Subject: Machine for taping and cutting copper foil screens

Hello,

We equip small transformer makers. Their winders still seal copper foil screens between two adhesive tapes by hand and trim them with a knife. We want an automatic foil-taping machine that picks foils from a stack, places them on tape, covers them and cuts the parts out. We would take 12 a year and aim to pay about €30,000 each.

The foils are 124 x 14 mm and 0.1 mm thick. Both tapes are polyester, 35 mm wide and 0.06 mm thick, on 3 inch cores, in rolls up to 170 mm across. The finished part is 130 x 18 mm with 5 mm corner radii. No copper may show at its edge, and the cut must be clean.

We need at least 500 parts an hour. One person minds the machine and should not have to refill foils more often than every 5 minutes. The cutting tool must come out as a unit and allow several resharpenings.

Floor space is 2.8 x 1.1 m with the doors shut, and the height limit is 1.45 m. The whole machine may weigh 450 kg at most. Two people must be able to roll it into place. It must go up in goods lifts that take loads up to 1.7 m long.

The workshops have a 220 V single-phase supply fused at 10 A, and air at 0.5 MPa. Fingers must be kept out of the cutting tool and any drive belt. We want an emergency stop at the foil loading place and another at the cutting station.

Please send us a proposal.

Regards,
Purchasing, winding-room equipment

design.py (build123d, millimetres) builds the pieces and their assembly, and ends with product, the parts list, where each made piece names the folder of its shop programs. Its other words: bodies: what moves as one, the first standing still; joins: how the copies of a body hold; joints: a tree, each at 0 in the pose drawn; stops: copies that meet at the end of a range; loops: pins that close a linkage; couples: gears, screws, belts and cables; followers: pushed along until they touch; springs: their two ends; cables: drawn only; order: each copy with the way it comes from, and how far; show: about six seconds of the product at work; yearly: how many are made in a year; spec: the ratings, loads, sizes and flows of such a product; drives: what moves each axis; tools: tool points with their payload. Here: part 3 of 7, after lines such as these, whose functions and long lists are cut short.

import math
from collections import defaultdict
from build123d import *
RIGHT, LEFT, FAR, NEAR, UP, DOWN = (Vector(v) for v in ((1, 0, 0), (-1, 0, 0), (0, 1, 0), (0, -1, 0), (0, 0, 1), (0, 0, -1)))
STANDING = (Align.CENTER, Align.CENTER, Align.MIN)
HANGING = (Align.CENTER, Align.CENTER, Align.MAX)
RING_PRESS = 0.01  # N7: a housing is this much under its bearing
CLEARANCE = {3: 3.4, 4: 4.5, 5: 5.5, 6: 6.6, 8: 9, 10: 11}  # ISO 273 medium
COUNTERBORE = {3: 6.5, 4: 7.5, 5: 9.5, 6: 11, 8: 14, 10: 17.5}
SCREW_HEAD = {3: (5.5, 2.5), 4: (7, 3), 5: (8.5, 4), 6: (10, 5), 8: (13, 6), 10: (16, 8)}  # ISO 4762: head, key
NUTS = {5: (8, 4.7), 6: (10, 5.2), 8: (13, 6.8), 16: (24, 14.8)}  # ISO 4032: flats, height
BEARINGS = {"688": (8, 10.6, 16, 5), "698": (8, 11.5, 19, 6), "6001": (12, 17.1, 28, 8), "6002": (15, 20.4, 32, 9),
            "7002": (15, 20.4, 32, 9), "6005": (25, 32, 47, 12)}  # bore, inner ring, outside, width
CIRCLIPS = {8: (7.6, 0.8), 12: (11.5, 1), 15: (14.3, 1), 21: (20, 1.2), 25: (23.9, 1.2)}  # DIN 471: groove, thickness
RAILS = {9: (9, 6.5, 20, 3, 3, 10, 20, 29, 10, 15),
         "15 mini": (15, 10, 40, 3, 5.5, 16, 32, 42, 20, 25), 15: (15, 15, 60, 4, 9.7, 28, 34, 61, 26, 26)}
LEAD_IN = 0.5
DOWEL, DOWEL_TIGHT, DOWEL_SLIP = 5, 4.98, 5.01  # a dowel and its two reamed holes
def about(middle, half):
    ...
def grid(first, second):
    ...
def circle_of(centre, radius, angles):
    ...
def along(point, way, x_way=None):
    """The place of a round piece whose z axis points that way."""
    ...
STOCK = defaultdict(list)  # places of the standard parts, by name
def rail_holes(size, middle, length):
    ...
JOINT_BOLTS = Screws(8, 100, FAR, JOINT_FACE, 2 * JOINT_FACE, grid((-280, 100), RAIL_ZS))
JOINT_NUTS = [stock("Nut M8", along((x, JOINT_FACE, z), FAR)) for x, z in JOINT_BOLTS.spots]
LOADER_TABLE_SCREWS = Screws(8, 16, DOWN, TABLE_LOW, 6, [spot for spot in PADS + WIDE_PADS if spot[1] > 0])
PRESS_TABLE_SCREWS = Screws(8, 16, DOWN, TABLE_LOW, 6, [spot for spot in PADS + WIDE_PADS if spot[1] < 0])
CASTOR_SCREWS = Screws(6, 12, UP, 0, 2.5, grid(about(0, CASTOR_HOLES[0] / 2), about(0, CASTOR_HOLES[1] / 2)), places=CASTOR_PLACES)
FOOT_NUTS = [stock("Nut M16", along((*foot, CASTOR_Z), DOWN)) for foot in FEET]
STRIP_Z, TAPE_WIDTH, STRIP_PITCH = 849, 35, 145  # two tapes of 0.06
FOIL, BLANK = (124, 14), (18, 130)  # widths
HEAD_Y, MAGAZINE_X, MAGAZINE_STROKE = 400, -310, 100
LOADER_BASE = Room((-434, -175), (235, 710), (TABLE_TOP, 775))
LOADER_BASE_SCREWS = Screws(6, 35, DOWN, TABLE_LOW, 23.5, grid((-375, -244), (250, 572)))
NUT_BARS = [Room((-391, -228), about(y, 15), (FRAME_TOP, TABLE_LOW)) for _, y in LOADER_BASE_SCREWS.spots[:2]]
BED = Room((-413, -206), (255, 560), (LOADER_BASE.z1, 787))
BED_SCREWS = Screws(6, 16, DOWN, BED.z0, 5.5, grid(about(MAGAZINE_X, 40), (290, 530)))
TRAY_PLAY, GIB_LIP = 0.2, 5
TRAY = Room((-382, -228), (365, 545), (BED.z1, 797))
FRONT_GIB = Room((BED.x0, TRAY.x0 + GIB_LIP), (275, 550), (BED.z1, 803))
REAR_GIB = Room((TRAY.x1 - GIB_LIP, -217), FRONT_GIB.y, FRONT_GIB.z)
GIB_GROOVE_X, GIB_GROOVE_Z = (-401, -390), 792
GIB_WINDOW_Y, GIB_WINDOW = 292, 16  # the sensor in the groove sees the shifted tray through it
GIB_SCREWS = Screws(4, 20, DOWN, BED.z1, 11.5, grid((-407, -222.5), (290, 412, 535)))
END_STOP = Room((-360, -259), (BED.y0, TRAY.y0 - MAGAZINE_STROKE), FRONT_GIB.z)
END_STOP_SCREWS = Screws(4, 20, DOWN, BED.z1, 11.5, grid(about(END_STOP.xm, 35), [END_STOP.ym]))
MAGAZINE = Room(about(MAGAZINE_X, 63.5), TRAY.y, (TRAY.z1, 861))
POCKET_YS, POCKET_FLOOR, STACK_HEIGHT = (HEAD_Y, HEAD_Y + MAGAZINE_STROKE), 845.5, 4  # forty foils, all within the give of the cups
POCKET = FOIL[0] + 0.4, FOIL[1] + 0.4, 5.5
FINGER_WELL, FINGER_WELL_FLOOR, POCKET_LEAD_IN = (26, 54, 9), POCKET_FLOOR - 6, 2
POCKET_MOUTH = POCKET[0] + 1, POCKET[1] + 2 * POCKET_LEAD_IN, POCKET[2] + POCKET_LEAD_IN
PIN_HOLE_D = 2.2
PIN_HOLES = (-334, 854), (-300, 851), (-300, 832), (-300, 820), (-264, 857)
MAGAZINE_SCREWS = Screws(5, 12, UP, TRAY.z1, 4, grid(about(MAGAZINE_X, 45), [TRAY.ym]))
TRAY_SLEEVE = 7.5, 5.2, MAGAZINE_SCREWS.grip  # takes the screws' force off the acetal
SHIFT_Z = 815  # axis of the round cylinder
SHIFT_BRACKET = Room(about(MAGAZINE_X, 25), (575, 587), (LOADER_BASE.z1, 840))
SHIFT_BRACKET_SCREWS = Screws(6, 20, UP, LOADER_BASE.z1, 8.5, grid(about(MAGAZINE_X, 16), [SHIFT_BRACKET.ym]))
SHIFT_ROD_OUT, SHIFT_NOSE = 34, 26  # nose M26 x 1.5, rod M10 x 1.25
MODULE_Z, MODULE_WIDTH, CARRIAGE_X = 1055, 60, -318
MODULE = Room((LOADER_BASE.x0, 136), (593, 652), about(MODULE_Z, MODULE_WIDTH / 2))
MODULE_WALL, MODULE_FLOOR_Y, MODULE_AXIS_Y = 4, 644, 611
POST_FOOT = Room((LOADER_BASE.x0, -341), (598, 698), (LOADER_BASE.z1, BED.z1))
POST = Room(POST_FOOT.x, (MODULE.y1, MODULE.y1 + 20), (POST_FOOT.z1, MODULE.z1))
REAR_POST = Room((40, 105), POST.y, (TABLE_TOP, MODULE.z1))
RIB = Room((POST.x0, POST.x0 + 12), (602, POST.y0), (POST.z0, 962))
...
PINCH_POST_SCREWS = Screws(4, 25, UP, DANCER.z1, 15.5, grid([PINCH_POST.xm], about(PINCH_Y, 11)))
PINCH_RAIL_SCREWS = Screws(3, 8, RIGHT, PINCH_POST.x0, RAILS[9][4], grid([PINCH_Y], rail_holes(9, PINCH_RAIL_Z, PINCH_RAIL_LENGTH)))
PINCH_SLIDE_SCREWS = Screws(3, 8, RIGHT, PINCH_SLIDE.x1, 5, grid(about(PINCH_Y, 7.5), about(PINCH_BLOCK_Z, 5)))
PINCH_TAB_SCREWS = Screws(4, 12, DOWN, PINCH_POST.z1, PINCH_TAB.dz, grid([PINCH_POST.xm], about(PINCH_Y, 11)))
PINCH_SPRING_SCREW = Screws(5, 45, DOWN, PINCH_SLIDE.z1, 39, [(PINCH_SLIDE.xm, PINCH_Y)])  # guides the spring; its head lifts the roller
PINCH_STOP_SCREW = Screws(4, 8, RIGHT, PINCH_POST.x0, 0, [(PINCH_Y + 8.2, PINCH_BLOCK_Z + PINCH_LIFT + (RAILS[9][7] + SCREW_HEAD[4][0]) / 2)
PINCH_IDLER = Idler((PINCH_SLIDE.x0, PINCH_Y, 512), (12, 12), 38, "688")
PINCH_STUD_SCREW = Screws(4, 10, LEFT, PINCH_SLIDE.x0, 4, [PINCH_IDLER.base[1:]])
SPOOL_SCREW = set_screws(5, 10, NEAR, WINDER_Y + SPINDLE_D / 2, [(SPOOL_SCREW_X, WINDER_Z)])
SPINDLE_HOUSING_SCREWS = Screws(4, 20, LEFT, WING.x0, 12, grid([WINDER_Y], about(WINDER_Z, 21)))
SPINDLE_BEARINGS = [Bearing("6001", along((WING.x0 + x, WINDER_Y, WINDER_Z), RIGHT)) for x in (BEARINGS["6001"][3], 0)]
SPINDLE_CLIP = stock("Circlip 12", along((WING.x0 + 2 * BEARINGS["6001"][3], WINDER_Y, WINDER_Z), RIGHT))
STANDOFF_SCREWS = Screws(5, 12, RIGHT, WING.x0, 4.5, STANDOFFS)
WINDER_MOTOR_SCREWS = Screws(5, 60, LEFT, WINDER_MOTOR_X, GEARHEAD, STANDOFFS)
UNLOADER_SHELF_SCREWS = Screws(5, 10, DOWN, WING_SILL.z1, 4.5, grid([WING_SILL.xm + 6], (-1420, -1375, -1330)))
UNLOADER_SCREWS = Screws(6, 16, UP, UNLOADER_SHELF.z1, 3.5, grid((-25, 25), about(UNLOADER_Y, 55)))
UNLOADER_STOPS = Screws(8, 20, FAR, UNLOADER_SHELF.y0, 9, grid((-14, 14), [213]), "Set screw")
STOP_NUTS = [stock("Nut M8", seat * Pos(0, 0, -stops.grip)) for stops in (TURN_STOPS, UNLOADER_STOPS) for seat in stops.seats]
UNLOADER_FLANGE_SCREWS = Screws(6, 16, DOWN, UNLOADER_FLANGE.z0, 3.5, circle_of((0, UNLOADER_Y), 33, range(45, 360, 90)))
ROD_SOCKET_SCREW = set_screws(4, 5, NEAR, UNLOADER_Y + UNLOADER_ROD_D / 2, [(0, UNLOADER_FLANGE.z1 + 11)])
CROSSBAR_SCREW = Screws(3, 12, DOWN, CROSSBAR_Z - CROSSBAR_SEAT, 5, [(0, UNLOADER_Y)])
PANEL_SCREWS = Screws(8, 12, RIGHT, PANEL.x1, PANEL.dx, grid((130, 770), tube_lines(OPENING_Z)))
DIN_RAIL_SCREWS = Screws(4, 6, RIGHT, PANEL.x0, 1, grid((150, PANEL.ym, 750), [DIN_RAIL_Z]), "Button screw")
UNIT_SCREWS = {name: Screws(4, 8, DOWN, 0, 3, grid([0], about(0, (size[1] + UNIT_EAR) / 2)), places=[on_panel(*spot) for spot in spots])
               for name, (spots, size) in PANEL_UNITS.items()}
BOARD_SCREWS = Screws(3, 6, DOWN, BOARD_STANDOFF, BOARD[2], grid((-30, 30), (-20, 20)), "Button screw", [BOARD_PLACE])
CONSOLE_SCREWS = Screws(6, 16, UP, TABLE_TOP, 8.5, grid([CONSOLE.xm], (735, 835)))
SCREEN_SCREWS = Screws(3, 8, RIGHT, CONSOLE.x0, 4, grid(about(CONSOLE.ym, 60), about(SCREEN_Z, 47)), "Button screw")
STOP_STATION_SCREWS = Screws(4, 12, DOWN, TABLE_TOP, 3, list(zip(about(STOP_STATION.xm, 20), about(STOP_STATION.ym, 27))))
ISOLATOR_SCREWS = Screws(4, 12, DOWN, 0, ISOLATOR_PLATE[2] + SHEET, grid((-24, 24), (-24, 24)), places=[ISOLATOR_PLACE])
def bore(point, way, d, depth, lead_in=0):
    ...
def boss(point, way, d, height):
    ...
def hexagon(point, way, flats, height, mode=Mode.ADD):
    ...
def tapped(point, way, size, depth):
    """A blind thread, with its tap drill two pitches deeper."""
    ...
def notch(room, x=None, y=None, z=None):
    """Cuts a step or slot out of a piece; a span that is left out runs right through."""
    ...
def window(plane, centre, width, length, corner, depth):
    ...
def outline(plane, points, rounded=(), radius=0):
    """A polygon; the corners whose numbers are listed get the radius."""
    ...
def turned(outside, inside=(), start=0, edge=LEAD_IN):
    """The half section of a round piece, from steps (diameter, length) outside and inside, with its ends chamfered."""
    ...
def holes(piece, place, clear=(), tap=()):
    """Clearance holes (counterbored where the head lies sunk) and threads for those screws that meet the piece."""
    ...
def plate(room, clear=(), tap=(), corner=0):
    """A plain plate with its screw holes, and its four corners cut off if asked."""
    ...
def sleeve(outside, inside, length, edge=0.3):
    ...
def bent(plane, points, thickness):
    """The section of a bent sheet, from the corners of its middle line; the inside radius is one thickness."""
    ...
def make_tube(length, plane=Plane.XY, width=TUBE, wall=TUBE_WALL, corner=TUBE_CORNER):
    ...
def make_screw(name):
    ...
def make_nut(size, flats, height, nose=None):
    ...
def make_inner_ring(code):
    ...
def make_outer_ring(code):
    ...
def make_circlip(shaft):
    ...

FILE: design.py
def standard(name):
    """All copies of a listed standard part."""
    kind, code = name.split()[:2]
    if kind == "Bearing":
        part = make_inner_ring(code) if name.endswith("inner") else make_outer_ring(code)
    elif kind == "Circlip":
        part = make_circlip(int(code))
    elif kind == "Nut":
        part = make_nut(int(code[1:]), *NUTS[int(code[1:])])
    elif kind == "Spacer":
        part = sleeve(16, AXLE_D + 0.1, int(code.partition("x")[2]))
    else:
        part = make_screw(name)
    return copies(part, STOCK[name])


def copies(part, places):
    return [place * part for place in places]


def clip_groove(shaft):
    return CIRCLIPS[shaft][0], CIRCLIPS[shaft][1] + 0.1


def rail_section(size, play):
    half, height = RAILS[size][0] / 2 + play, RAILS[size][1]
    side = [(half, 0), (half, 0.5 * height), (half - 0.1 * height, 0.65 * height), (half, 0.8 * height), (half, height + play)]
    return outline(Plane.YZ, side + [(-y, z) for y, z in side[::-1]])


def make_rail(size, length):
    _, height, _, screw, seat = RAILS[size][:5]
    with BuildPart() as rail:
        extrude(rail_section(size, 0), length / 2, both=True)
        with Locations(*[(x, 0, height) for x in rail_holes(size, 0, length)]):
            CounterBoreHole(CLEARANCE[screw] / 2, SCREW_HEAD[screw][0] / 2 + 0.15, height - seat)
    return rail.part


def block_holes(size):
    return [(x, y, RAILS[size][5]) for x, y in grid(about(0, RAILS[size][8] / 2), about(0, RAILS[size][9] / 2))]


def make_rail_block(size):
    screw, _, top, width, length = RAILS[size][3:8]
    with BuildPart() as block:
        with Locations((0, 0, 0.2 * top)):
            Box(0.66 * length, width, 0.8 * top, align=STANDING)
            Box(length, width - 0.6, 0.8 * top - 0.4, align=STANDING)  # end caps
        extrude(rail_section(size, 0.05), length, both=True, mode=Mode.SUBTRACT)
        for point in block_holes(size):
            bore(point, DOWN, screw, screw + 1.7)
    return block.part


def make_ball_nut(screw, body, length, flange, thickness, flats, screws, place):
    with BuildPart() as nut:
        Cylinder(flange / 2, thickness, align=HANGING)
        Box(flange, flats, thickness, align=HANGING, mode=Mode.INTERSECT)
        Cylinder(body / 2 - 0.02, length, align=STANDING)
        holes(nut, place, [screws])
        Hole(screw / 2 + 0.1)
    return nut.part


def make_transfer_screw():
    with BuildPart() as screw:
        revolve(turned([(7, 13), (8, 21), (MODULE_NUT[0], TAIL_BLOCK.x0 - MODULE_SHOULDER_X - 1), (10, 1), (8, 6)], start=-34), Axis.Z)
    return screw.part


def make_puller_screw():
    with BuildPart() as screw:
        revolve(turned([(12, 20), (15, 38), (PULLER_NUT[0], PULLER_SHOULDER_Y - TAIL_SUPPORT.y1), (15, 9), clip_groove(15), (15, 3)], start=-58), Axis.Z)
    return screw.part


def make_key(width, height, length, _):
    with BuildPart() as key:
        with BuildSketch():
            SlotOverall(length, width)
        extrude(amount=height)
        chamfer(key.faces().filter_by(Axis.Z).edges(), 0.3 if width > 4 else 0.2)
    return key.part


def key_place(key, shaft, z=0):
    """The floor of a key's seat, on the +x side of a shaft along z."""
    return along((shaft / 2 - key[3], 0, z), RIGHT, UP)


def key_seat(key, shaft, z):
    with BuildSketch(key_place(key, shaft, z)) as seat:
        SlotOverall(key[2], key[0])
    extrude(seat.sketch, key[1], mode=Mode.SUBTRACT)


def keyway(shaft, width=KEY[0], depth=KEYWAY_DEPTH):  # DIN 6885, toward +x
    Box(shaft / 2 + depth, width, 300, align=(Align.MIN, Align.CENTER, Align.CENTER), mode=Mode.SUBTRACT)


def make_coupling(d, length, first, second, keyed=False):
    with BuildPart() as coupling:
        revolve(turned([(d, 0.36 * length), (d - 3, 0.28 * length), (d, 0.36 * length)], [(first, 0.45 * length), (second, 0.55 * length)]), Axis.Z)
        for z in (0.18 * length, 0.82 * length):  # sunk clamp screws
            bore((-0.34 * d, d / 2, z), NEAR, 0.2 * d, 0.3 * d)
        if keyed:
            keyway(first, SMALL_KEY[0], 1.8)
    return coupling.part


def make_servo(square, length, pilot, bolt_circle, shaft, _, screw):
    corners = circle_of((0, 0), bolt_circle / 2, range(45, 360, 90))
    with BuildPart() as servo:
        with BuildSketch():
            RectangleRounded(square, square, 3)
        extrude(amount=-length)
        with BuildSketch(Plane.XY.offset(-0.72 * length)):  # seam of the encoder's cover
            Rectangle(square, square)
            Rectangle(square - 2, square - 2, mode=Mode.SUBTRACT)
        extrude(amount=1, mode=Mode.SUBTRACT)
        Cylinder(pilot / 2 - 0.02, 2.5, align=STANDING)
        for x, y in corners:
            bore((x, y, 0), DOWN, CLEARANCE[screw], 5)
            bore((x, y, -5), DOWN, 0.27 * square, length)
        bore((0, 0, 2.5), DOWN, shaft + 0.1, 42.6)
    return servo.part


def make_motor_shaft(d, length, key=0, inside=40):
    with BuildPart() as shaft:
        revolve(turned([(d, inside + length)], start=-inside), Axis.Z)
        if key:
            with Locations((d / 2 - 0.5, 0, length - 12)):
                Box(key, key, 20)
    return shaft.part


def make_gearmotor():
    with BuildPart() as motor:
        boss((0, 0, -GEARHEAD), DOWN, GEARMOTOR_SQUARE - 0.4, GEARMOTOR_LENGTH - GEARHEAD)
        fillet(motor.edges().sort_by(Axis.Z)[0], 8)
        revolve(turned([(GEARMOTOR_SQUARE, 0.8)], [(GEARMOTOR_SQUARE - 2, 0.8)], 10 - GEARMOTOR_LENGTH, 0), Axis.Z, mode=Mode.SUBTRACT)  # end shield's seam
    return motor.part


def make_gearhead():
    with BuildPart() as gearhead:
        with BuildSketch():
            RectangleRounded(GEARMOTOR_SQUARE, GEARMOTOR_SQUARE, 6)
            with PolarLocations(GEARMOTOR_CIRCLE / 2, 4, 45):
                Circle(CLEARANCE[5] / 2, mode=Mode.SUBTRACT)
        extrude(amount=-GEARHEAD)
        boss((GEARMOTOR_OFFSET, 0, 0), UP, 30, 2)
        bore((GEARMOTOR_OFFSET, 0, 2), DOWN, 10.1, 42.1)
    return gearhead.part

def make_piston_rod(piston, rod, length, stud, stud_length):
    """About the shoulder behind its thread; the piston, 8 thick, begins that length further back."""
    with BuildPart() as piece:
        revolve(turned([(piston - 0.1, 8), (rod, length), (stud, stud_length)], start=-length - 8, edge=0.4), Axis.Z)
    return piece.part


def cylinder_bore(nose, way, piston, rod, head, stroke):
    bore(nose, way, rod + 0.1, head)
    bore(Vector(nose) + way * head, way, piston, stroke + 8)


def make_shift_cylinder():
    with BuildPart() as body:
        revolve(turned([(33, 18), (27, 110), (33, 18), (SHIFT_NOSE, 24)], start=-146), Axis.Z)
        cylinder_bore((0, 0, 24), DOWN, 25, 11, 43, MAGAZINE_STROKE)
        for z in (-9, -137):  # flow controls
            boss((0, 14, z), FAR, 10, 16)
    return body.part


def make_lift_cylinder():
    room = LIFT_CYLINDER
    with BuildPart() as body:
        Box(*room.size)
        chamfer(body.edges().filter_by(Axis.Z), 1.5)
        holes(body, room.place, [LIFT_CYLINDER_SCREWS])
        for x in (room.x0 + 5, room.x1 - 6):  # grooves for the magnetic switches
            notch(room, about(x, 1.5), (room.y0, room.y0 + 2))
        cylinder_bore(room.at(room.xm, room.ym, room.z0), UP, 25, 10, 8, LIFT_RANGE[1] - LIFT_RANGE[0])
        for point in FLOW_CONTROLS:
            bore(room.at(*point), LEFT, 5, 5.5)
    return body.part


def make_flow_control():
    with BuildPart() as valve:
        revolve(turned([(5, 4), (9, 15), (7, 7), (4, 3), (7, 5)], start=-4), Axis.Z)
        boss((0, 0, FLOW_ELBOW[0]), RIGHT, 10, FLOW_ELBOW[1])
    return valve.part


def make_nip_cylinder():
    square, length, spacing = NIP_CYLINDER
    with BuildPart() as body:
        with BuildSketch():
            RectangleRounded(square, square, 4)
            with GridLocations(spacing, spacing, 2, 2):
                Circle(CLEARANCE[5] / 2, mode=Mode.SUBTRACT)
        extrude(amount=-length)
        cylinder_bore((0, 0, 0), DOWN, 25, 12, 10, NIP_STROKE)
        for z in (-9, -37):  # flow controls
            boss((square / 2, 0, z), RIGHT, 9, 14)
    return body.part


def make_floating_joint():
    with BuildPart() as joint:
        revolve(turned([(8, 9), (20, FLOATING_JOINT)], start=-9), Axis.Z)
        bore((0, 0, FLOATING_JOINT), DOWN, 8, 14)
    return joint.part


def make_clamp_cylinder():
    with BuildPart() as body:
        Box(*CLAMP_CYLINDER.size)
        chamfer(body.edges().filter_by(Axis.Z), 1.5)
        holes(body, CLAMP_PLACES[0] * CLAMP_CYLINDER.place, [CLAMP_CYLINDER_SCREWS])
        cylinder_bore((0, 0, -CLAMP_CYLINDER.dz / 2), UP, 16, 6, 8, CLAMP_STROKE)
    return body.part


def make_rotary_body(width, length, height, table, _, screws, place, ports, cover_screws=False):
    with BuildPart() as body:
        Box(width, length, height, align=STANDING)
        chamfer(body.edges().filter_by(Axis.Y), 1.5)
        holes(body, place, tap=screws)
        with Locations(*[place.inverse() * port for port in ports]):
            Hole(2.5, 5.5)  # M5
        with Locations(*[(x, 0, z * height) for x, z in grid(about(0, width / 2), (0.35, 0.65))]):
            Box(0.1 * width, length, 0.1 * width, rotation=(0, 45, 0), mode=Mode.SUBTRACT)  # grooves for the switches
        for side in (-1, 1):
            port = side * 0.38 * width, -length / 2, 0.16 * height
            bore(port, FAR, 0.11 * width, 4)
            bore(port, FAR, 0.16 * width, 0.8)
            with BuildSketch(Plane.XZ.offset(side * 0.4 * length)):  # seam of the end cover
                with Locations((0, height / 2)):
                    Rectangle(width, height)
                    Rectangle(width - 1, height - 1, mode=Mode.SUBTRACT)
            extrude(amount=0.3, both=True, mode=Mode.SUBTRACT)
            if cover_screws:
                head = side * 0.35 * width, -length / 2, 0.83 * height
                bore(head, FAR, 8, 3)
                boss(head, FAR, 7, 3)
                hexagon(head, FAR, 3, 2, Mode.SUBTRACT)
        bore((0, 0, height), DOWN, 0.4 * table + 0.1, height / 2 + 0.1)
    return body.part


def make_rotary_table(_, __, height, table, thickness, screws, place):
    with BuildPart() as disc:
        revolve(turned([(0.4 * table, height / 2 + 0.1), (table - 1, thickness / 2 - 0.1), (table, thickness / 2)], start=height / 2), Axis.Z)
        holes(disc, place, tap=[screws])
    return disc.part


def make_cup():
    below = SUCTION_BAR.z0 - CUP_LIP_Z
    with BuildPart() as cup:
        bellows = [(3, -below), (1.8, 1.5 - below), (3.3, 3 - below), (1.8, 4.5 - below), (3.3, 6 - below), (3.3, 9 - below), (2, 9 - below)]
        stem = [(2, -12), (4, -12), (4, -9), (2.5, -9), (2.5, CUP_TOP_Z - SUCTION_BAR.z0), (0, CUP_TOP_Z - SUCTION_BAR.z0), (0, -below)]
        revolve(outline(Plane.XZ, bellows + stem), Axis.Z)
        hexagon((0, 0, 0), DOWN, 8, 4)
        Hole(1)
    return cup.part


def make_ejector():
    room = EJECTORS[0]
    with BuildPart() as ejector:
        add(plate(room, tap=[EJECTOR_SCREWS]))
        for z in (1080, 1090, 1100):  # push-in ports
            bore(room.at(room.xm, room.y0, z), FAR, 6, 5)
    return ejector.part


def make_slot_sensor():
    with BuildPart() as sensor:
        Box(25, 8, 4, align=STANDING)
        with Locations((0, 2, 0)):
            Box(8, 20, 20, align=STANDING)
        with Locations((0, -3, 14)):
            Box(8, 14, 5, mode=Mode.SUBTRACT)
        holes(sensor, SLOT_SENSORS[0], [SLOT_SENSOR_SCREWS])
    return sensor.part


def make_sensor():
    with BuildPart() as sensor:
        Box(*SENSOR, align=STANDING)
        holes(sensor, SENSORS[0], [SENSOR_SCREWS])
    return sensor.part


def make_top_sensor():
    with BuildPart() as sensor:
        add(sleeve(8, 0, 30))
        hexagon((0, 0, PRESS_HEAD.z1 - TOP_SENSOR_Z), UP, 13, 4)  # its lock nut
    return sensor.part


def make_strip_sensor():
    with BuildPart() as sensor:
        revolve(turned([(12, 14), (8, 12)], start=-14), Axis.Z)
        with Locations((0, 0, -14)):
            Box(22, 12, 17, align=HANGING)
    return sensor.part


def make_grease_nipple():
    with BuildPart() as nipple:
        revolve(turned([(6, 6), (4.5, 7), (6.5, 4)], start=-6), Axis.Z)
        hexagon((0, 0, 0), UP, 11, 4)
    return nipple.part


def make_cup_nipple():  # DIN 3405
    with BuildPart() as nipple:
        revolve(turned([(6, 5.5)], start=-5.5), Axis.Z)
        hexagon((0, 0, 0), UP, 7, 3)
        bore((0, 0, 3), DOWN, 2, 2, lead_in=1.5)
    return nipple.part


def make_part_counter():
    with BuildPart() as counter:
        add(plate(COUNTER, [COUNTER_SCREW]))
        bore(COUNTER.at(-59, COUNTER.y0, 737), FAR, 4, 2)  # its adjuster
    return counter.part


def make_cable_chain():
    """In use the mast's arm tows its end."""
    room, radius = CHAIN, CHAIN.dz / 2
    bend, low, high = room.x1 - radius, room.z0 + CHAIN_HEIGHT / 2, room.z1 - CHAIN_HEIGHT / 2
    with BuildLine() as run:
        Line((room.x0, low), (bend, low))
        ThreePointArc((bend, low), (room.x1 - CHAIN_HEIGHT / 2, room.zm), (bend, high))
        Line((bend, high), (CHAIN_END_X, high))
    path = run.wire()
    links = int(path.length // CHAIN_PITCH)
    joints = [Location(path @ (k / links), math.degrees(math.atan2((path % (k / links)).Y, (path % (k / links)).X))) for k in range(1, links)]
    with BuildPart() as chain:
        for inset, mode in ((0, Mode.ADD), (3, Mode.SUBTRACT)):
            with BuildSketch(room.side.offset(inset)):
                trace(path, CHAIN_HEIGHT - 2 * inset)
            extrude(amount=room.dy - 2 * inset, dir=NEAR, mode=mode)
        for depth in (0, room.dy - 1):  # seams and pivots of the side links
            with BuildSketch(room.side.offset(depth)):
                with Locations(*joints):
                    Rectangle(1.2, CHAIN_HEIGHT + 2)
                    with Locations((CHAIN_PITCH / 2, 0)):
                        RegularPolygon(4, 8)
            extrude(amount=1, mode=Mode.SUBTRACT)
        notch(room, (room.x0, room.x0 + 14), about(room.ym, room.dy / 2 - 3), (low, low + CHAIN_HEIGHT))  # open end bracket
        extrude(outline(room.side, [(room.x0, low + 2), (room.x0 + 28, low + 11), (room.x0, low + 11)]), room.dy, NEAR, mode=Mode.SUBTRACT)
        notch(room, about(CHAIN_INLET_X, 18), (room.ym, room.y1), about(low, 6))  # the hoses come in from behind
        tip = [(CHAIN_END_X, high), (CHAIN_END_X + 6, high - 6), (CHAIN_END_X + 32, high - 11), (CHAIN_END_X, high - 11)]
        extrude(outline(room.side, tip), room.dy, NEAR, mode=Mode.SUBTRACT)
        holes(chain, room.place, [CHAIN_SCREWS])
        for y in TOW_HOLE_YS:
            bore(room.at(CHAIN_END_X + TOW_FROM_END, y, room.z1), DOWN, CLEARANCE[4], 3)
    return chain.part


# ================================================================ magazine
def make_loader_base():
    return plate(LOADER_BASE, [LOADER_BASE_SCREWS, SHIFT_BRACKET_SCREWS], [BED_SCREWS, POST_FOOT_SCREWS], corner=10)


def make_nut_bar():
    return plate(NUT_BARS[0], tap=[LOADER_BASE_SCREWS])


def make_magazine_bed():
    return plate(BED, [BED_SCREWS], [GIB_SCREWS, END_STOP_SCREWS], corner=7)


def make_front_gib(windowed=True):
    with BuildPart() as gib:
        Box(*FRONT_GIB.size)
        notch(FRONT_GIB, (TRAY.x0 - TRAY_PLAY, TRAY.x1), z=(TRAY.z0, TRAY.z1 + TRAY_PLAY))
        notch(FRONT_GIB, GIB_GROOVE_X, z=(GIB_GROOVE_Z, FRONT_GIB.z1))
        if windowed:
            notch(FRONT_GIB, (GIB_GROOVE_X[1], FRONT_GIB.x1), about(GIB_WINDOW_Y, GIB_WINDOW / 2), (GIB_GROOVE_Z, FRONT_GIB.z1))
        holes(gib, FRONT_GIB.place, [GIB_SCREWS], [SENSOR_SCREWS])
    return gib.part


def make_rear_gib():
    with BuildPart() as gib:
        Box(*REAR_GIB.size)
        notch(REAR_GIB, (TRAY.x0, TRAY.x1 + TRAY_PLAY), z=(TRAY.z0, TRAY.z1 + TRAY_PLAY))
        holes(gib, REAR_GIB.place, [GIB_SCREWS])
    return gib.part


def make_end_stop():
    return plate(END_STOP, [END_STOP_SCREWS])


def make_tray():
    with BuildPart() as tray:
        add(plate(TRAY, [MAGAZINE_SCREWS]))
        for x, y in MAGAZINE_SCREWS.spots:
            bore(TRAY.at(x, y, TRAY.z0), UP, TRAY_SLEEVE[0], TRAY.dz)
    return tray.part


def make_magazine():
    room = MAGAZINE
    with BuildPart() as block:
        add(plate(room, tap=[MAGAZINE_SCREWS]))
        for y in POCKET_YS:
            window(room.plan.offset(POCKET_FLOOR - room.z0), (MAGAZINE_X, y), *POCKET, room.dz)
            with BuildSketch(room.plan.offset(room.dz)):
                with Locations((MAGAZINE_X, y)):
                    RectangleRounded(*POCKET_MOUTH)
            extrude(amount=-POCKET_LEAD_IN - 1, taper=45, mode=Mode.SUBTRACT)
            window(room.plan.offset(FINGER_WELL_FLOOR - room.z0), (MAGAZINE_X, y), *FINGER_WELL, room.dz)
        bore(room.at(MAGAZINE_X, room.y1, SHIFT_Z), NEAR, 10, 17)  # M10 x 1.25
        bore(room.at(MAGAZINE_X, room.y1, SHIFT_Z), NEAR, 8.8, 20)
        for x, z in PIN_HOLES:
            bore(room.at(x, room.y0, z), FAR, PIN_HOLE_D, 6)
    return block.part


def make_foil_stack():
    with BuildPart() as stack:
        with BuildSketch():
            RectangleRounded(*FOIL, 5.5)
        extrude(amount=STACK_HEIGHT)
    return stack.part


def make_shift_bracket():
    with BuildPart() as bracket:
        add(plate(SHIFT_BRACKET, tap=[SHIFT_BRACKET_SCREWS]))
        bore(SHIFT_BRACKET.at(MAGAZINE_X, SHIFT_BRACKET.y0, SHIFT_Z), FAR, SHIFT_NOSE + 0.4, SHIFT_BRACKET.dy)
    return bracket.part


# ================================================================ transfer module
def make_post_foot():
    return plate(POST_FOOT, [POST_FOOT_SCREWS, POST_SCREWS])


def make_front_post():
    return plate(POST, [MODULE_SCREWS, RIB_SCREWS], [POST_SCREWS])


def make_rear_post():
    return plate(REAR_POST, [MODULE_SCREWS], [REAR_POST_SCREWS])


def make_post_rib():
    with BuildPart() as rib:
        extrude(outline(RIB.front, [(RIB.y0, RIB.z0), (RIB.y1, RIB.z0), (RIB.y1, RIB.z1), (RIB.y1 - RIB_TIP, RIB.z1), (RIB.y0, RIB_KNEE_Z)]), RIB.dx, RIGHT)
        holes(rib, RIB.place, tap=[RIB_SCREWS, POST_SCREWS])
    return rib.part


def make_module_base():
    with BuildPart() as base:
        Box(*MODULE.size)
        notch(MODULE, y=(MODULE.y0, MODULE_FLOOR_Y), z=about(MODULE_Z, MODULE_WIDTH / 2 - MODULE_WALL))
        holes(base, MODULE.place, [END_BLOCK_SCREWS], [MODULE_SCREWS, MODULE_RAIL_SCREWS, SERVO_MOUNT_SCREWS, LEDGE_SCREWS, CHAIN_TRAY_SCREWS, SLOT_SENSOR_SCREWS])
    return base.part


def make_thrust_block():
    mouth = THRUST_BLOCK.at(THRUST_BLOCK.x0, MODULE_AXIS_Y, MODULE_Z)
    with BuildPart() as block:
        add(plate(THRUST_BLOCK, tap=[END_BLOCK_SCREWS, THRUST_PLATE_SCREWS, COVER_STRIP_SCREWS]))
        bore(mouth, RIGHT, BEARINGS["698"][2] - RING_PRESS, MODULE_SHOULDER_X - THRUST_BLOCK.x0, LEAD_IN)
        bore(mouth, RIGHT, 15.5, THRUST_BLOCK.dx)
    return block.part


def make_tail_block():
    mouth = TAIL_BLOCK.at(TAIL_BLOCK.x0, MODULE_AXIS_Y, MODULE_Z)
    with BuildPart() as block:
        add(plate(TAIL_BLOCK, tap=[END_BLOCK_SCREWS, COVER_STRIP_SCREWS]))
        bore(mouth, RIGHT, BEARINGS["688"][2] - RING_PRESS, BEARINGS["688"][3], LEAD_IN)
        bore(mouth, RIGHT, 13, TAIL_BLOCK.dx)
    return block.part


def make_thrust_plate():
    with BuildPart() as piece:
        add(plate(THRUST_PLATE, [THRUST_PLATE_SCREWS]))
        bore((-THRUST_PLATE.dx / 2, 0, 0), RIGHT, 15.5, THRUST_PLATE.dx)
    return piece.part


def make_nut_block():
    room = NUT_BLOCK
    with BuildPart() as block:
        Box(*room.size)
        notch(room, y=(room.y0, MODULE.y0 + 1), z=about(MODULE_Z, COVER_STRIP.dz / 2 + 1))  # the cover strip runs through
        holes(block, room.place, [NUT_BLOCK_SCREWS], [MODULE_NUT_SCREWS, SLIDER_SCREWS])
        bore(room.at(room.x0, MODULE_AXIS_Y, MODULE_Z), RIGHT, MODULE_NUT[1], MODULE_NUT[2] + 1, LEAD_IN)
        bore(room.at(room.x0, MODULE_AXIS_Y, MODULE_Z), RIGHT, MODULE_NUT[0] + 2, room.dx)
    return block.part


def make_slider():
    with BuildPart() as slider:
        add(plate(SLIDER, [SLIDER_SCREWS], [CARRIAGE_SCREWS, FLAG_SCREWS]))
        for z in CARRIAGE_ZS:  # dowels
            bore(SLIDER.at(CARRIAGE_X, SLIDER.y0, z), FAR, DOWEL_TIGHT, SLIDER.dy)
    return slider.part


def make_sensor_flag():
    return plate(FLAG, [FLAG_SCREWS])


def make_cover_strip():
    return plate(COVER_STRIP, [COVER_STRIP_SCREWS])


def make_servo_mount():
    room = SERVO_MOUNT
    with BuildPart() as mount:
        Box(*room.size)
        notch(room, (room.x0, MOTOR_TUBE.x1))
        with BuildSketch(room.front):
            with Locations((MOTOR_TUBE.ym - 1, MODULE_Z)):
                RectangleRounded(SPIGOT_SQUARE - 2, SPIGOT_SQUARE, 3)
        extrude(amount=SPIGOT)
        bore(room.at(room.x0, MODULE_AXIS_Y, MODULE_Z), RIGHT, SMALL_SERVO[2], room.dx, LEAD_IN)
        notch(room, *KEY_SLOT)
        holes(mount, room.place, [SERVO_MOUNT_SCREWS], [SMALL_SERVO_SCREWS, MOTOR_LID_SCREWS])
    return mount.part


def make_motor_tube():
    with BuildPart() as tube:
        add(make_tube(MOTOR_TUBE.dx, Plane.YZ, MODULE_WIDTH, MOTOR_TUBE_WALL, MOTOR_TUBE_WALL + 0.5))
        holes(tube, MOTOR_TUBE.place, [MOTOR_LID_SCREWS])
        bore(MOTOR_TUBE.at(SERVO_LEAD_X, MOTOR_TUBE.y0, MODULE_Z), FAR, 20, MODULE_WIDTH)  # for the servo's plugs and leads
    return tube.part


def make_tube_end():
    room = TUBE_END
    with BuildPart() as end:
        Box(*room.size)
        notch(room, (MOTOR_TUBE.x0, room.x1))
        with BuildSketch(Plane.YZ.offset(room.dx / 2)):
            RectangleRounded(SPIGOT_SQUARE, SPIGOT_SQUARE, 3)
        extrude(amount=-SPIGOT)
        holes(end, room.place, tap=[MOTOR_LID_SCREWS, VENT_CAP_SCREWS])
        bore((-room.dx / 2, 0, 0), RIGHT, 20, room.dx)
    return end.part


def make_motor_lid():
    return plate(MOTOR_LID, [MOTOR_LID_SCREWS])


def make_vent_cap():
    with BuildPart() as cap:
        add(plate(VENT_CAP, [VENT_CAP_SCREWS], corner=3))
        notch(VENT_CAP, (VENT_CAP.x1 - 6, VENT_CAP.x1), about(VENT_CAP.ym, 5.5))  # air way
        bore(VENT_CAP.at(VENT_CAP.xm, VENT_CAP.y0, MODULE_Z + 13), FAR, PIN_HOLE_D, 6)
    return cap.part


def make_module_ledge():
    return plate(LEDGE, [LEDGE_SCREWS])


def make_tray_bar():
    return plate(TRAY_BAR, [CHAIN_TRAY_SCREWS], [CHAIN_SCREWS])


def make_chain_tray():
    with BuildPart() as tray:
        Box(*CHAIN_TRAY.size)
        notch(CHAIN_TRAY, y=about(CHAIN_TRAY.ym, CHAIN_TRAY.dy / 2 - CHAIN_TRAY_WALL), z=(CHAIN.z0, CHAIN_TRAY.z1))
        holes(tray, CHAIN_TRAY.place, [CHAIN_TRAY_SCREWS, CHAIN_SCREWS])
    return tray.part


# ================================================================ pick-and-place head
def make_carriage_plate():
    with BuildPart() as piece:
        add(plate(CARRIAGE, [CARRIAGE_SCREWS, ARM_SCREWS], [MAST_SCREWS]))
        for z in CARRIAGE_ZS:  # dowels
            bore(CARRIAGE.at(CARRIAGE_X, CARRIAGE.y0, z), FAR, 5.03, CARRIAGE.dy)
    return piece.part


def make_hose_mast():
    room, half = MAST, MAST_SHEET / 2
    with BuildPart() as mast:
        corners = [(CARRIAGE.y1 + 2, room.z0 + half), (room.y0 + half, room.z0 + half), (room.y0 + half, room.z1 - half), (room.y1, room.z1 - half)]
        extrude(bent(room.front, corners, MAST_SHEET), room.dx, RIGHT)
        holes(mast, room.place, [MAST_SCREWS])
        bore(room.at(*MAST_EYE, room.z1), DOWN, 18, MAST_SHEET)
        for y in TOW_HOLE_YS:
            bore(room.at(room.x1 - TOW_FROM_END, y, room.z1), DOWN, CLEARANCE[4], MAST_SHEET)
    return mast.part


def make_head_shelf():
    return plate(SHELF, [GUSSET_TOP_SCREW, EJECTOR_SCREWS], [ARM_SCREWS])


def make_head_web():
    return plate(WEB, [GUSSET_SIDE_SCREW], [ARM_SCREWS, LIFT_RAIL_SCREWS, LIFT_CYLINDER_SCREWS, RAIL_GUARD_SCREW])


def make_gusset():
    room, x, z = GUSSET, GUSSET.x1 - GUSSET_LEG, GUSSET.z1 - GUSSET_LEG
    with BuildPart() as gusset:
        extrude(outline(room.side, [(x, z), (x, room.z0), (room.x1, room.z0), (room.x1, room.z1), (room.x0, room.z1), (room.x0, z)], [0], 5), room.dy, NEAR)
        holes(gusset, room.place, tap=[GUSSET_SIDE_SCREW, GUSSET_TOP_SCREW])
    return gusset.part


def make_rail_guard():
    return plate(RAIL_GUARD, [RAIL_GUARD_SCREW])


def make_lift_plate():
    room, y = LIFT_PLATE, 2 * LIFT_RAIL_Y - LIFT_PLATE.y0
    with BuildPart() as piece:
        corners = [(y, LIFT_TOE_Z), (y, room.z1), (room.y0, room.z1), (room.y0, room.z0), (room.y1, room.z0), (room.y1, LIFT_TOE_Z)]
        extrude(outline(room.front, corners, [0], 7), room.dx, RIGHT)
        holes(piece, room.place, [LIFT_PLATE_SCREWS], [TURN_BRACKET_SCREWS])
        tapped(room.at(room.xm, LIFT_CYLINDER.ym, LIFT_TOE_Z), DOWN, 6, 12)
    return piece.part


def make_turn_bracket():
    room = TURN_BRACKET
    with BuildPart() as bracket:
        Box(*room.size)
        notch(room, (room.x0, LIFT_PLATE.x1), z=(room.z0 + TURN_BRACKET_FOOT, room.z1))
        holes(bracket, room.place, [TURN_BRACKET_SCREWS, TURN_SCREWS])
    return bracket.part


def make_suction_bar():
    room = SUCTION_BAR
    with BuildPart() as bar:
        add(plate(room, [SUCTION_BAR_SCREWS], corner=5))
        notch(room, (room.x0, SUCTION_BAR_STEP[0]), z=(SUCTION_BAR_STEP[1], room.z1))
        for x in CUP_XS:  # M5
            bore(room.at(x, HEAD_Y, room.z0), UP, 5, room.dz)
        bore(room.at(TURN_X, HEAD_Y, room.z0), UP, CLEARANCE[5], room.dz)  # passes the vacuum hose
    return bar.part


# ================================================================ tape heads
def make_cheek(head):
    room = head.cheek
    with BuildPart() as cheek:
        Box(*room.size)
        holes(cheek, room.place, [BRIDGE_SCREWS], [head.cheek_screws, head.arm_screws])
        bore(room.at(room.x0, head.y, head.feed_z), RIGHT, BEARINGS["6001"][2] - RING_PRESS, BEARINGS["6001"][3], LEAD_IN)
        bore(room.at(room.x0, head.y, head.feed_z), RIGHT, 22, room.dx)
        bore(room.at(room.xm, head.y, room.z0), UP, DOWEL_SLIP, 12)
        with BuildSketch(room.front):  # guides the pressure roller's axle
            with Locations((head.y, head.nip_z + head.side.Z * NIP_STROKE / 2)):
                SlotCenterToCenter(NIP_STROKE + 2, AXLE_D + 0.2, rotation=90)
        extrude(amount=room.dx, mode=Mode.SUBTRACT)
    return cheek.part


def make_feeder_cheek():
    return make_cheek(FEEDER)


def make_laminator_cheek():
    room = LAMINATOR.cheek
    with BuildPart() as cheek:
        add(make_cheek(LAMINATOR))
        bore(room.at(room.x0, room.ym, FOLLOWER_Z), RIGHT, AXLE_D + 0.03, room.dx)
        bore(room.at(room.xm, room.ym, room.z1), DOWN, 4, room.z1 - FOLLOWER_Z)
    return cheek.part


def make_feed_core():
    journal = BEARINGS["6001"][3]
    with BuildPart() as core:
        revolve(turned([(AXLE_D, journal), (16, CHEEK_GAP), (CORE_D - 0.1, ROLLER_LENGTH), (16, CHEEK_GAP), (AXLE_D, FEED_SHAFT_END_X - CHEEK_X[0])],
                       start=-CHEEK_GAP - journal), Axis.Z)
        key_seat(SMALL_KEY, AXLE_D, FEED_SHAFT_END_X - KEY_FROM_END - ROLLER_X)
    return core.part


def roller_bore(code, length):
    _, ring, outside, width = BEARINGS[code]
    seat = outside - RING_PRESS, width
    return [seat, (round((outside + ring) / 2), length - 2 * width), seat]


def make_roller(outside, code, pin_hole_z=None):
    with BuildPart() as roller:
        revolve(turned(outside, roller_bore(code, sum(length for _, length in outside))), Axis.Z)
        if pin_hole_z:
            bore((-outside[0][0] / 2, 0, pin_hole_z), RIGHT, PIN_HOLE_D, 2)
    return roller.part


def make_roller_core():
    return make_roller([(CORE_D - 0.1, ROLLER_LENGTH)], "6001")


def make_roller_cover():
    return sleeve(ROLLER_D, CORE_D, ROLLER_LENGTH, edge=0)


def make_long_axle():
    return sleeve(AXLE_D, 0, LONG_AXLE, edge=0)


def make_short_axle():
    return sleeve(AXLE_D, 0, YOKE.dx, edge=0)


def make_yoke():
    room, z = YOKE, YOKE.z1 - YOKE_LEG
    left, right = room.x0 + YOKE_LEG, room.x1 - YOKE_LEG
    with BuildPart() as yoke:
        corners = [(left, z), (right, z), (right, room.z0), (room.x1, room.z0), (room.x1, room.z1), (room.x0, room.z1), (room.x0, room.z0), (left, room.z0)]
        extrude(outline(room.side, corners, [0, 1], 7), room.dy, NEAR)
        bore(room.at(room.x0, 0, 0), RIGHT, AXLE_D + 0.03, room.dx)
        bore(room.at(room.x0 + YOKE_LEG / 2, 0, 0), NEAR, 4, room.dy)
        bore(room.at(ROLLER_MID_X, 0, z), UP, 8, YOKE_LEG)
    return yoke.part


def make_bridge():
    with BuildPart() as bridge:
        add(plate(BRIDGE, tap=[BRIDGE_SCREWS, FEEDER.cylinder_screws]))
        Hole(11.5)
    return bridge.part


def make_gearmotor_plate(head):
    room = head.motor_plate
    with BuildPart() as piece:
        Box(*room.size)
        chamfer(piece.edges().filter_by(Axis.X).group_by(Axis.Z)[-1], 3)
        holes(piece, room.place, tap=[head.motor_plate_screws, head.motor_screws, head.guard_screws])
        bore(room.at(room.x0, head.y, head.feed_z), RIGHT, 30.4, room.dx)
    return piece.part


def make_feeder_motor_plate():
    return make_gearmotor_plate(FEEDER)


def make_laminator_motor_plate():
    return make_gearmotor_plate(LAMINATOR)


def make_coupling_guard():
    length, near, far, sheet = COUPLING_GUARD
    y, z = FEEDER.motor_plate.dy / 2 + 0.5 + sheet / 2, sheet / 2
    with BuildPart() as guard:
        extrude(bent(Plane.YZ, [(-y, -near), (-y, z), (y, z), (y, -far)], sheet), length, LEFT)
        holes(guard, FEEDER.guard, [FEEDER.guard_screws])
    return guard.part


def make_reel_arm():
    room = FEEDER.arm
    foot, tip = room.y1 - REEL_SETBACK, room.y0 + REEL_SETBACK
    with BuildPart() as arm:
        corners = [(foot, 970), (room.y1, 1115), (room.y1, room.z1), (tip, room.z1), (room.y0, 1000), (room.y0, room.z0), (foot, room.z0)]
        extrude(outline(room.front, corners, range(5), 12), room.dx, RIGHT)
        holes(arm, room.place, [FEEDER.arm_screws, FEEDER.reel_screw])
    return arm.part


def make_stud(idler, screws):
    d, ring = BEARINGS[idler.code][:2]
    with BuildPart() as stud:
        revolve(turned([(idler.collar[0], idler.collar[1] - 1), (int(ring - 0.2), 1), (d, idler.length), clip_groove(d), (d, 2)]), Axis.Z)
        holes(stud, idler.stud, tap=[screws])
    return stud.part


def make_reel_stud():
    (d, collar), (flat, length) = FEEDER.reel.collar, DRAG_FLAT
    with BuildPart() as stud:
        add(make_stud(FEEDER.reel, FEEDER.reel_screw))
        with Locations((flat + d / 2, 0, collar)):  # keeps the drag washer from turning
            Box(d, d, length, align=HANGING, mode=Mode.SUBTRACT)
    return stud.part


def make_drag_washer():
    outside, inside, thickness = DRAG_WASHER
    with BuildPart() as washer:
        Cylinder(outside / 2, thickness, align=STANDING)
        with BuildSketch():
            Circle(inside / 2)
            split(bisect_by=Plane.YZ.offset(DRAG_FLAT[0] + 0.2), keep=Keep.BOTTOM)
        extrude(amount=thickness, mode=Mode.SUBTRACT)
    return washer.part

def make_reel_hub():
    with BuildPart() as hub:
        add(make_roller([(REEL_SPIGOT, REEL_SHOULDER), (REEL_CORE, REEL_GAP), (REEL_SPIGOT, REEL_NOSE)], "6001"))
        r, z = REEL_CORE / 2, REEL_SHOULDER + REEL_GAP
        revolve(outline(Plane.XZ, [(r - REEL_LEAD_IN[0], z), (r, z - REEL_LEAD_IN[1]), (r, z)]), Axis.Z, mode=Mode.SUBTRACT)
        holes(hub, FEEDER.reel.place, tap=[FEEDER.flange_screws])
        bore((REEL_PIN_RADIUS, 0, REEL_SHOULDER + REEL_GAP), DOWN, 3.98, REEL_PIN_DEPTH + 2)
    return hub.part


def make_reel_flange():
    with BuildPart() as flange:
        Cylinder(REEL_D / 2, REEL_FLANGE, align=STANDING)
        holes(flange, FEEDER.flanges[0], [FEEDER.flange_screws])
        Hole(REEL_SPIGOT / 2 + 0.2)
        with PolarLocations(82, 6):  # sight holes
            Hole(28)
    return flange.part


def make_reel_collar():
    with BuildPart() as collar:
        add(sleeve(REEL_SPIGOT + 14, REEL_SPIGOT, REEL_NOSE - REEL_FLANGE))
        with Locations((REEL_SPIGOT / 2 + 8, 8, 6.5)):  # cam lever
            Box(8, 44, 9)
    return collar.part


def make_track():
    with BuildPart() as track:
        Box(*TRACK.size)
        notch(TRACK, about(0, TRACK_CHANNEL / 2), z=(STRIP_Z, TRACK.z1))  # guides the tape's edges where the foil is laid
        holes(track, TRACK.place, [TRACK_SCREWS])
    return track.part


def make_track_leg():
    with BuildPart() as leg:
        add(plate(TRACK_LEGS[0], tap=[TRACK_LEG_SCREWS, CLAMP_SCREWS]))
        holes(leg, TRACK_LEGS[1].place, tap=[TRACK_SCREWS])
    return leg.part


# ================================================================ puller and clamps
def make_puller_bed():
    return plate(PULLER_BED, [PULLER_BED_SCREWS, SUPPORT_SCREWS], [PULLER_RAIL_SCREWS, SERVO_PLATE_SCREWS, SENSOR_SCREWS, PULLER_GUARD_SCREWS])


def make_puller_guard():
    room, half = PULLER_GUARD, GUARD_SHEET / 2
    front, rear, top = room.x0 + half, room.x1 - half, room.z1 - half
    with BuildPart() as guard:
        extrude(bent(room.side, [(front, room.z0), (front, top), (PULLER_GUARD_EDGE, top)], GUARD_SHEET), room.dy, NEAR)
        extrude(bent(room.side, [(PULLER_GUARD_EDGE, top), (rear, top), (rear, PULLER_GUARD_SKIRT)], GUARD_SHEET), room.y1 - FIXED_SUPPORT.y1, NEAR)
        holes(guard, room.place, [PULLER_GUARD_SCREWS])
    return guard.part


def make_support(room, depth, tap):
    with BuildPart() as support:
        add(plate(room, tap=tap))
        bore(room.at(PULLER_X, room.y1, PULLER_Z), NEAR, BEARINGS["6002"][2] - RING_PRESS, depth, LEAD_IN)
        bore(room.at(PULLER_X, room.y1, PULLER_Z), NEAR, 25, room.dy)
    return support.part


def make_fixed_support():
    return make_support(FIXED_SUPPORT, FIXED_SUPPORT.y1 - PULLER_SHOULDER_Y, [SUPPORT_SCREWS, SUPPORT_COVER_SCREWS])


def make_tail_support():
    return make_support(TAIL_SUPPORT, BEARINGS["6002"][3], [SUPPORT_SCREWS])


def make_support_cover():
    with BuildPart() as cover:
        add(plate(SUPPORT_COVER, [SUPPORT_COVER_SCREWS]))
        bore((0, -SUPPORT_COVER.dy / 2, 0), FAR, 26, SUPPORT_COVER.dy)
    return cover.part


def make_servo_plate():
    with BuildPart() as piece:
        add(plate(SERVO_PLATE, [SERVO_PLATE_SCREWS], [LARGE_SERVO_SCREWS]))
        bore(SERVO_PLATE.at(PULLER_X, SERVO_PLATE.y1, PULLER_Z), NEAR, LARGE_SERVO[2], SERVO_PLATE.dy, LEAD_IN)
    return piece.part


def make_puller_slide():
    room = PULLER_SLIDE
    with BuildPart() as slide:
        Box(*room.size)
        notch(room, (PULLER_SEAT[0], room.x1), z=(room.z0, PULLER_SEAT[1]))
        holes(slide, room.place, [PULLER_SLIDE_SCREWS], [PULLER_NUT_SCREWS, CLAMP_SCREWS])
        bore(room.at(PULLER_X, room.y1, PULLER_Z), NEAR, PULLER_NUT[1], room.dy, LEAD_IN)
    return slide.part


def make_clamp_frame():
    room, (x, low, high) = CLAMP, CLAMP_THROAT
    with BuildPart() as frame:
        corners = [(x, low), (x, high), (room.x1, high), (room.x1, room.z1), (room.x0, room.z1), (room.x0, room.z0), (room.x1, room.z0), (room.x1, low)]
        extrude(outline(room.side, corners, [0, 1], 6), room.dy, NEAR)
        holes(frame, CLAMP_PLACES[0] * room.place, [CLAMP_SCREWS], [CLAMP_CYLINDER_SCREWS])
        bore(room.at(0, 0, high), UP, 9, room.z1 - high)
    return frame.part


def make_jaw():
    with BuildPart() as jaw:
        Box(*JAW.size)
        chamfer(jaw.edges().filter_by(Axis.Y).group_by(Axis.X)[0], 3)
        tapped((-JAW.xm, 0, JAW.dz / 2), DOWN, 5, 10)
    return jaw.part


def make_jaw_pad():
    return plate(JAW_PAD)


# ================================================================ press
def base_step_outline(rear, half):
    """One step of the press base in plan: a pointed nose on the highest, a pointed tail on the lowest."""
    front, nose = (PRESS_BASE.x0, BASE_NOSE) if half == BASE_STEPS[0][2] else (100, 3)
    tail = rear - BASE_STEPS[1][0] if rear == PRESS_BASE.x1 else 3
    side = [(front, half - nose), (front + nose, half), (rear - tail, half), (rear, half - tail)]
    return [(x, PRESS_Y - y) for x, y in side] + [(x, PRESS_Y + y) for x, y in side[::-1]]


def base_steps(stock=0):
    for rear, top, half in BASE_STEPS:
        height = top - PRESS_BASE.z0 + (stock if top == PRESS_BASE.z1 else 0)
        extrude(outline(PRESS_BASE.plan, base_step_outline(rear, half), range(8), 4), height, taper=1.2)


def make_press_base():
    room = PRESS_BASE
    with BuildPart() as base:
        base_steps()
        holes(base, room.place, tap=[PRESS_BASE_SCREWS, DIE_SHOE_SCREWS])
        window(room.plan, (0, PRESS_Y), *DROP_SLOT, room.dz)
        for y in COLUMN_YS:
            bore(room.at(COLUMN_X, y, room.z1), DOWN, COLUMN_D + 0.02, room.z1 - COLUMN_Z[0], LEAD_IN)
        holes(base, room.place, [COLUMN_FOOT_SCREWS])
        for (x, y), (z, way) in grid(TOOLING_HOLES[0], [(room.z0, UP)]) + grid(TOOLING_HOLES[1], [(room.z1, DOWN)]):
            bore(room.at(x, y, z), way, CLEARANCE[6], room.dz)
            bore(room.at(x, y, z), way, 20, 8)
            with Locations(along(room.at(x, y, z) + way * 8, way)):
                Cone(10, 3, 4.2, align=STANDING, mode=Mode.SUBTRACT)
    return base.part


def make_bolster():
    with BuildPart() as bolster:
        Box(*BOLSTER.size)
        chamfer(bolster.edges().filter_by(Axis.Z).group_by(Axis.X)[0], BASE_NOSE - 3)
        holes(bolster, BOLSTER.place, [DIE_SHOE_SCREWS], [REAR_GUARD_SCREWS])
        window(BOLSTER.plan, (0, PRESS_Y), *DROP_SLOT, BOLSTER.dz)
        for y in COLUMN_YS:
            bore(BOLSTER.at(COLUMN_X, y, BOLSTER.z0), UP, COLUMN_D + 1, BOLSTER.dz)
    return bolster.part


def make_round_bar(d, length, place, tap):
    with BuildPart() as bar:
        Cylinder(d / 2, length, align=STANDING)
        holes(bar, place, tap=tap)
    return bar.part


def make_column():
    return make_round_bar(COLUMN_D, COLUMN_Z[1] - COLUMN_Z[0], Pos(COLUMN_X, COLUMN_YS[0], COLUMN_Z[0]), [COLUMN_FOOT_SCREWS, TOP_SUPPORT_SCREWS])


def make_top_support():
    room = TOP_SUPPORT
    with BuildPart() as support:
        add(plate(room, [TOP_SUPPORT_SCREWS], corner=2))
        bore(room.at(COLUMN_X, PRESS_Y, room.z0), UP, 16.03, room.dz)
        bore(room.at(COLUMN_X, LIMIT_SCREW_Y, room.z0), UP, 8.5, room.dz)
        bore(room.at(COLUMN_X, LIMIT_SCREW_Y, PRESS_HEAD.z1 + LIMIT_SCREW_LENGTH + HEIGHT_RANGE[0]), UP, COUNTERBORE[8], room.dz)  # the head's lower stop
    return support.part


def head_sleeves(stock=0):
    """The two sleeves that run on the columns, and the bosses for the bearing caps, with their draft."""
    room = PRESS_HEAD
    for way in (NEAR, FAR):
        side = room.side.offset(room.dy / 2 - way.Y * (HEAD_HALF - 1))
        with BuildSketch(side) as sleeve_root:
            with Locations(((SLEEVE_X + room.x1) / 2, (room.z0 + SLEEVE_TOP) / 2)):
                RectangleRounded(room.x1 - SLEEVE_X - 0.4, SLEEVE_TOP - room.z0 - 1.6, 4)
        extrude(sleeve_root.sketch, -way.Y * (room.dy / 2 - HEAD_HALF + 1 + stock), taper=1.1)
        with Locations(along(room.at(CRANK_X, PRESS_Y + way.Y * HEAD_HALF, CRANK_Z), way)):
            Cone(BOSS_D / 2 + 1, BOSS_D / 2 - stock / 3, BOSS_HALF - HEAD_HALF + stock, align=STANDING)


def crank_room_outline(front):
    room = CRANK_ROOM
    side = PRESS_HEAD.side.offset(PRESS_HEAD.dy / 2)
    return outline(side, [(room.x1, room.z0), (room.x1, room.z1), (front, room.z1), (front, room.z0)], [0, 1], 45)


def make_press_head():
    room = PRESS_HEAD
    with BuildPart() as head:
        extrude(outline(room.side.offset(room.dy / 2), HEAD_OUTLINE), HEAD_HALF, both=True)
        head_sleeves()
        extrude(crank_room_outline(room.x0), CRANK_ROOM.dy / 2, both=True, mode=Mode.SUBTRACT)
        notch(room, RAM_WAY.x, RAM_WAY.y, RAM_WAY.z)
        holes(head, room.place, tap=[CAP_SCREWS, RAM_GIB_SCREWS, CRANK_COVER_SCREWS, MOTOR_BRACKET_SCREWS, GUARD_PLATE_SCREWS, TOOL_GUARD_SCREWS[1]])
        for y, z in MOTOR_BRACKET_SCREWS.spots:  # drilled through to the crank room
            bore(room.at(room.x1, y, z), LEFT, 6.8, room.x1 - CRANK_ROOM.xm)
        for way in (NEAR, FAR):
            bore(room.at(CRANK_X, PRESS_Y - way.Y * BOSS_HALF, CRANK_Z), way, CAP_SPIGOT, BOSS_HALF, LEAD_IN)
        for _, y, z in COLUMN_CLAMPS:
            bore(room.at(COLUMN_X, y, room.z0), UP, COLUMN_D + 0.05, room.dz)
            bore(room.at(COLUMN_X, y, SLEEVE_TOP - 25), UP, COLUMN_D + 1, 25)  # oil well
            bore(room.at(COLUMN_X, y, z), RIGHT, 8, COLUMN_D)
        tapped(room.at(COLUMN_X, PRESS_Y, room.z1), DOWN, 16, HEIGHT_THREAD_DEPTH)
        tapped(room.at(COLUMN_X, LIMIT_SCREW_Y, room.z1), DOWN, 6, 13)
        bore(room.at(CRANK_X, PRESS_Y, room.z1), DOWN, 8, room.z1 - CRANK_ROOM.z1)  # top-centre sensor
        bore(room.at(*GREASE_NIPPLE), FAR, 6, HEAD_HALF - RAM_WAY.dy / 2)
        for point in MAIN_NIPPLES:
            tapped(room.at(*point), DOWN, 6, 9)
            bore(room.at(*point), DOWN, 5, room.z1 - CRANK_Z)
    return head.part


def make_height_screw():
    collar = PRESS_HEAD.z1 + HEIGHT_RANGE[1]
    with BuildPart() as screw:
        revolve(turned([(16, collar - HEIGHT_SCREW_TIP - 5), (13, 5), (28, TOP_SUPPORT.z0 - collar - 0.05),
                        (15.98, HANDWHEEL_Z[0] - TOP_SUPPORT.z0 + 0.05), (11.98, 26)], edge=1.2), Axis.Z)
        bore((-6, 0, HANDWHEEL_PIN_Z - HEIGHT_SCREW_TIP), RIGHT, 3.98, 12)
    return screw.part


def make_collar(d, inside, length, screw, way, start=0):
    with BuildPart() as collar:
        revolve(turned([(d, length)], [(inside, length)], start), Axis.Z)
        bore((0, 0, start + length / 2), way, screw, d / 2)
    return collar.part


def make_screw_ring():
    return make_collar(SCREW_RING[0], 16.03, SCREW_RING[1], 6, NEAR)


def make_handwheel():
    hub, cone, rim, top = (z - HANDWHEEL_Z[0] for z in HANDWHEEL_Z)
    r = HANDWHEEL_D / 2
    with BuildPart() as wheel:
        revolve(outline(Plane.XZ, [(6, hub), (10, hub), (10, cone), (30, rim), (r - 1, rim), (r, rim + 1), (r, top - 3), (r - 3, top), (6, top)]), Axis.Z)
        bore((-10, 0, HANDWHEEL_PIN_Z - HANDWHEEL_Z[0]), RIGHT, 3.98, 20)
    return wheel.part
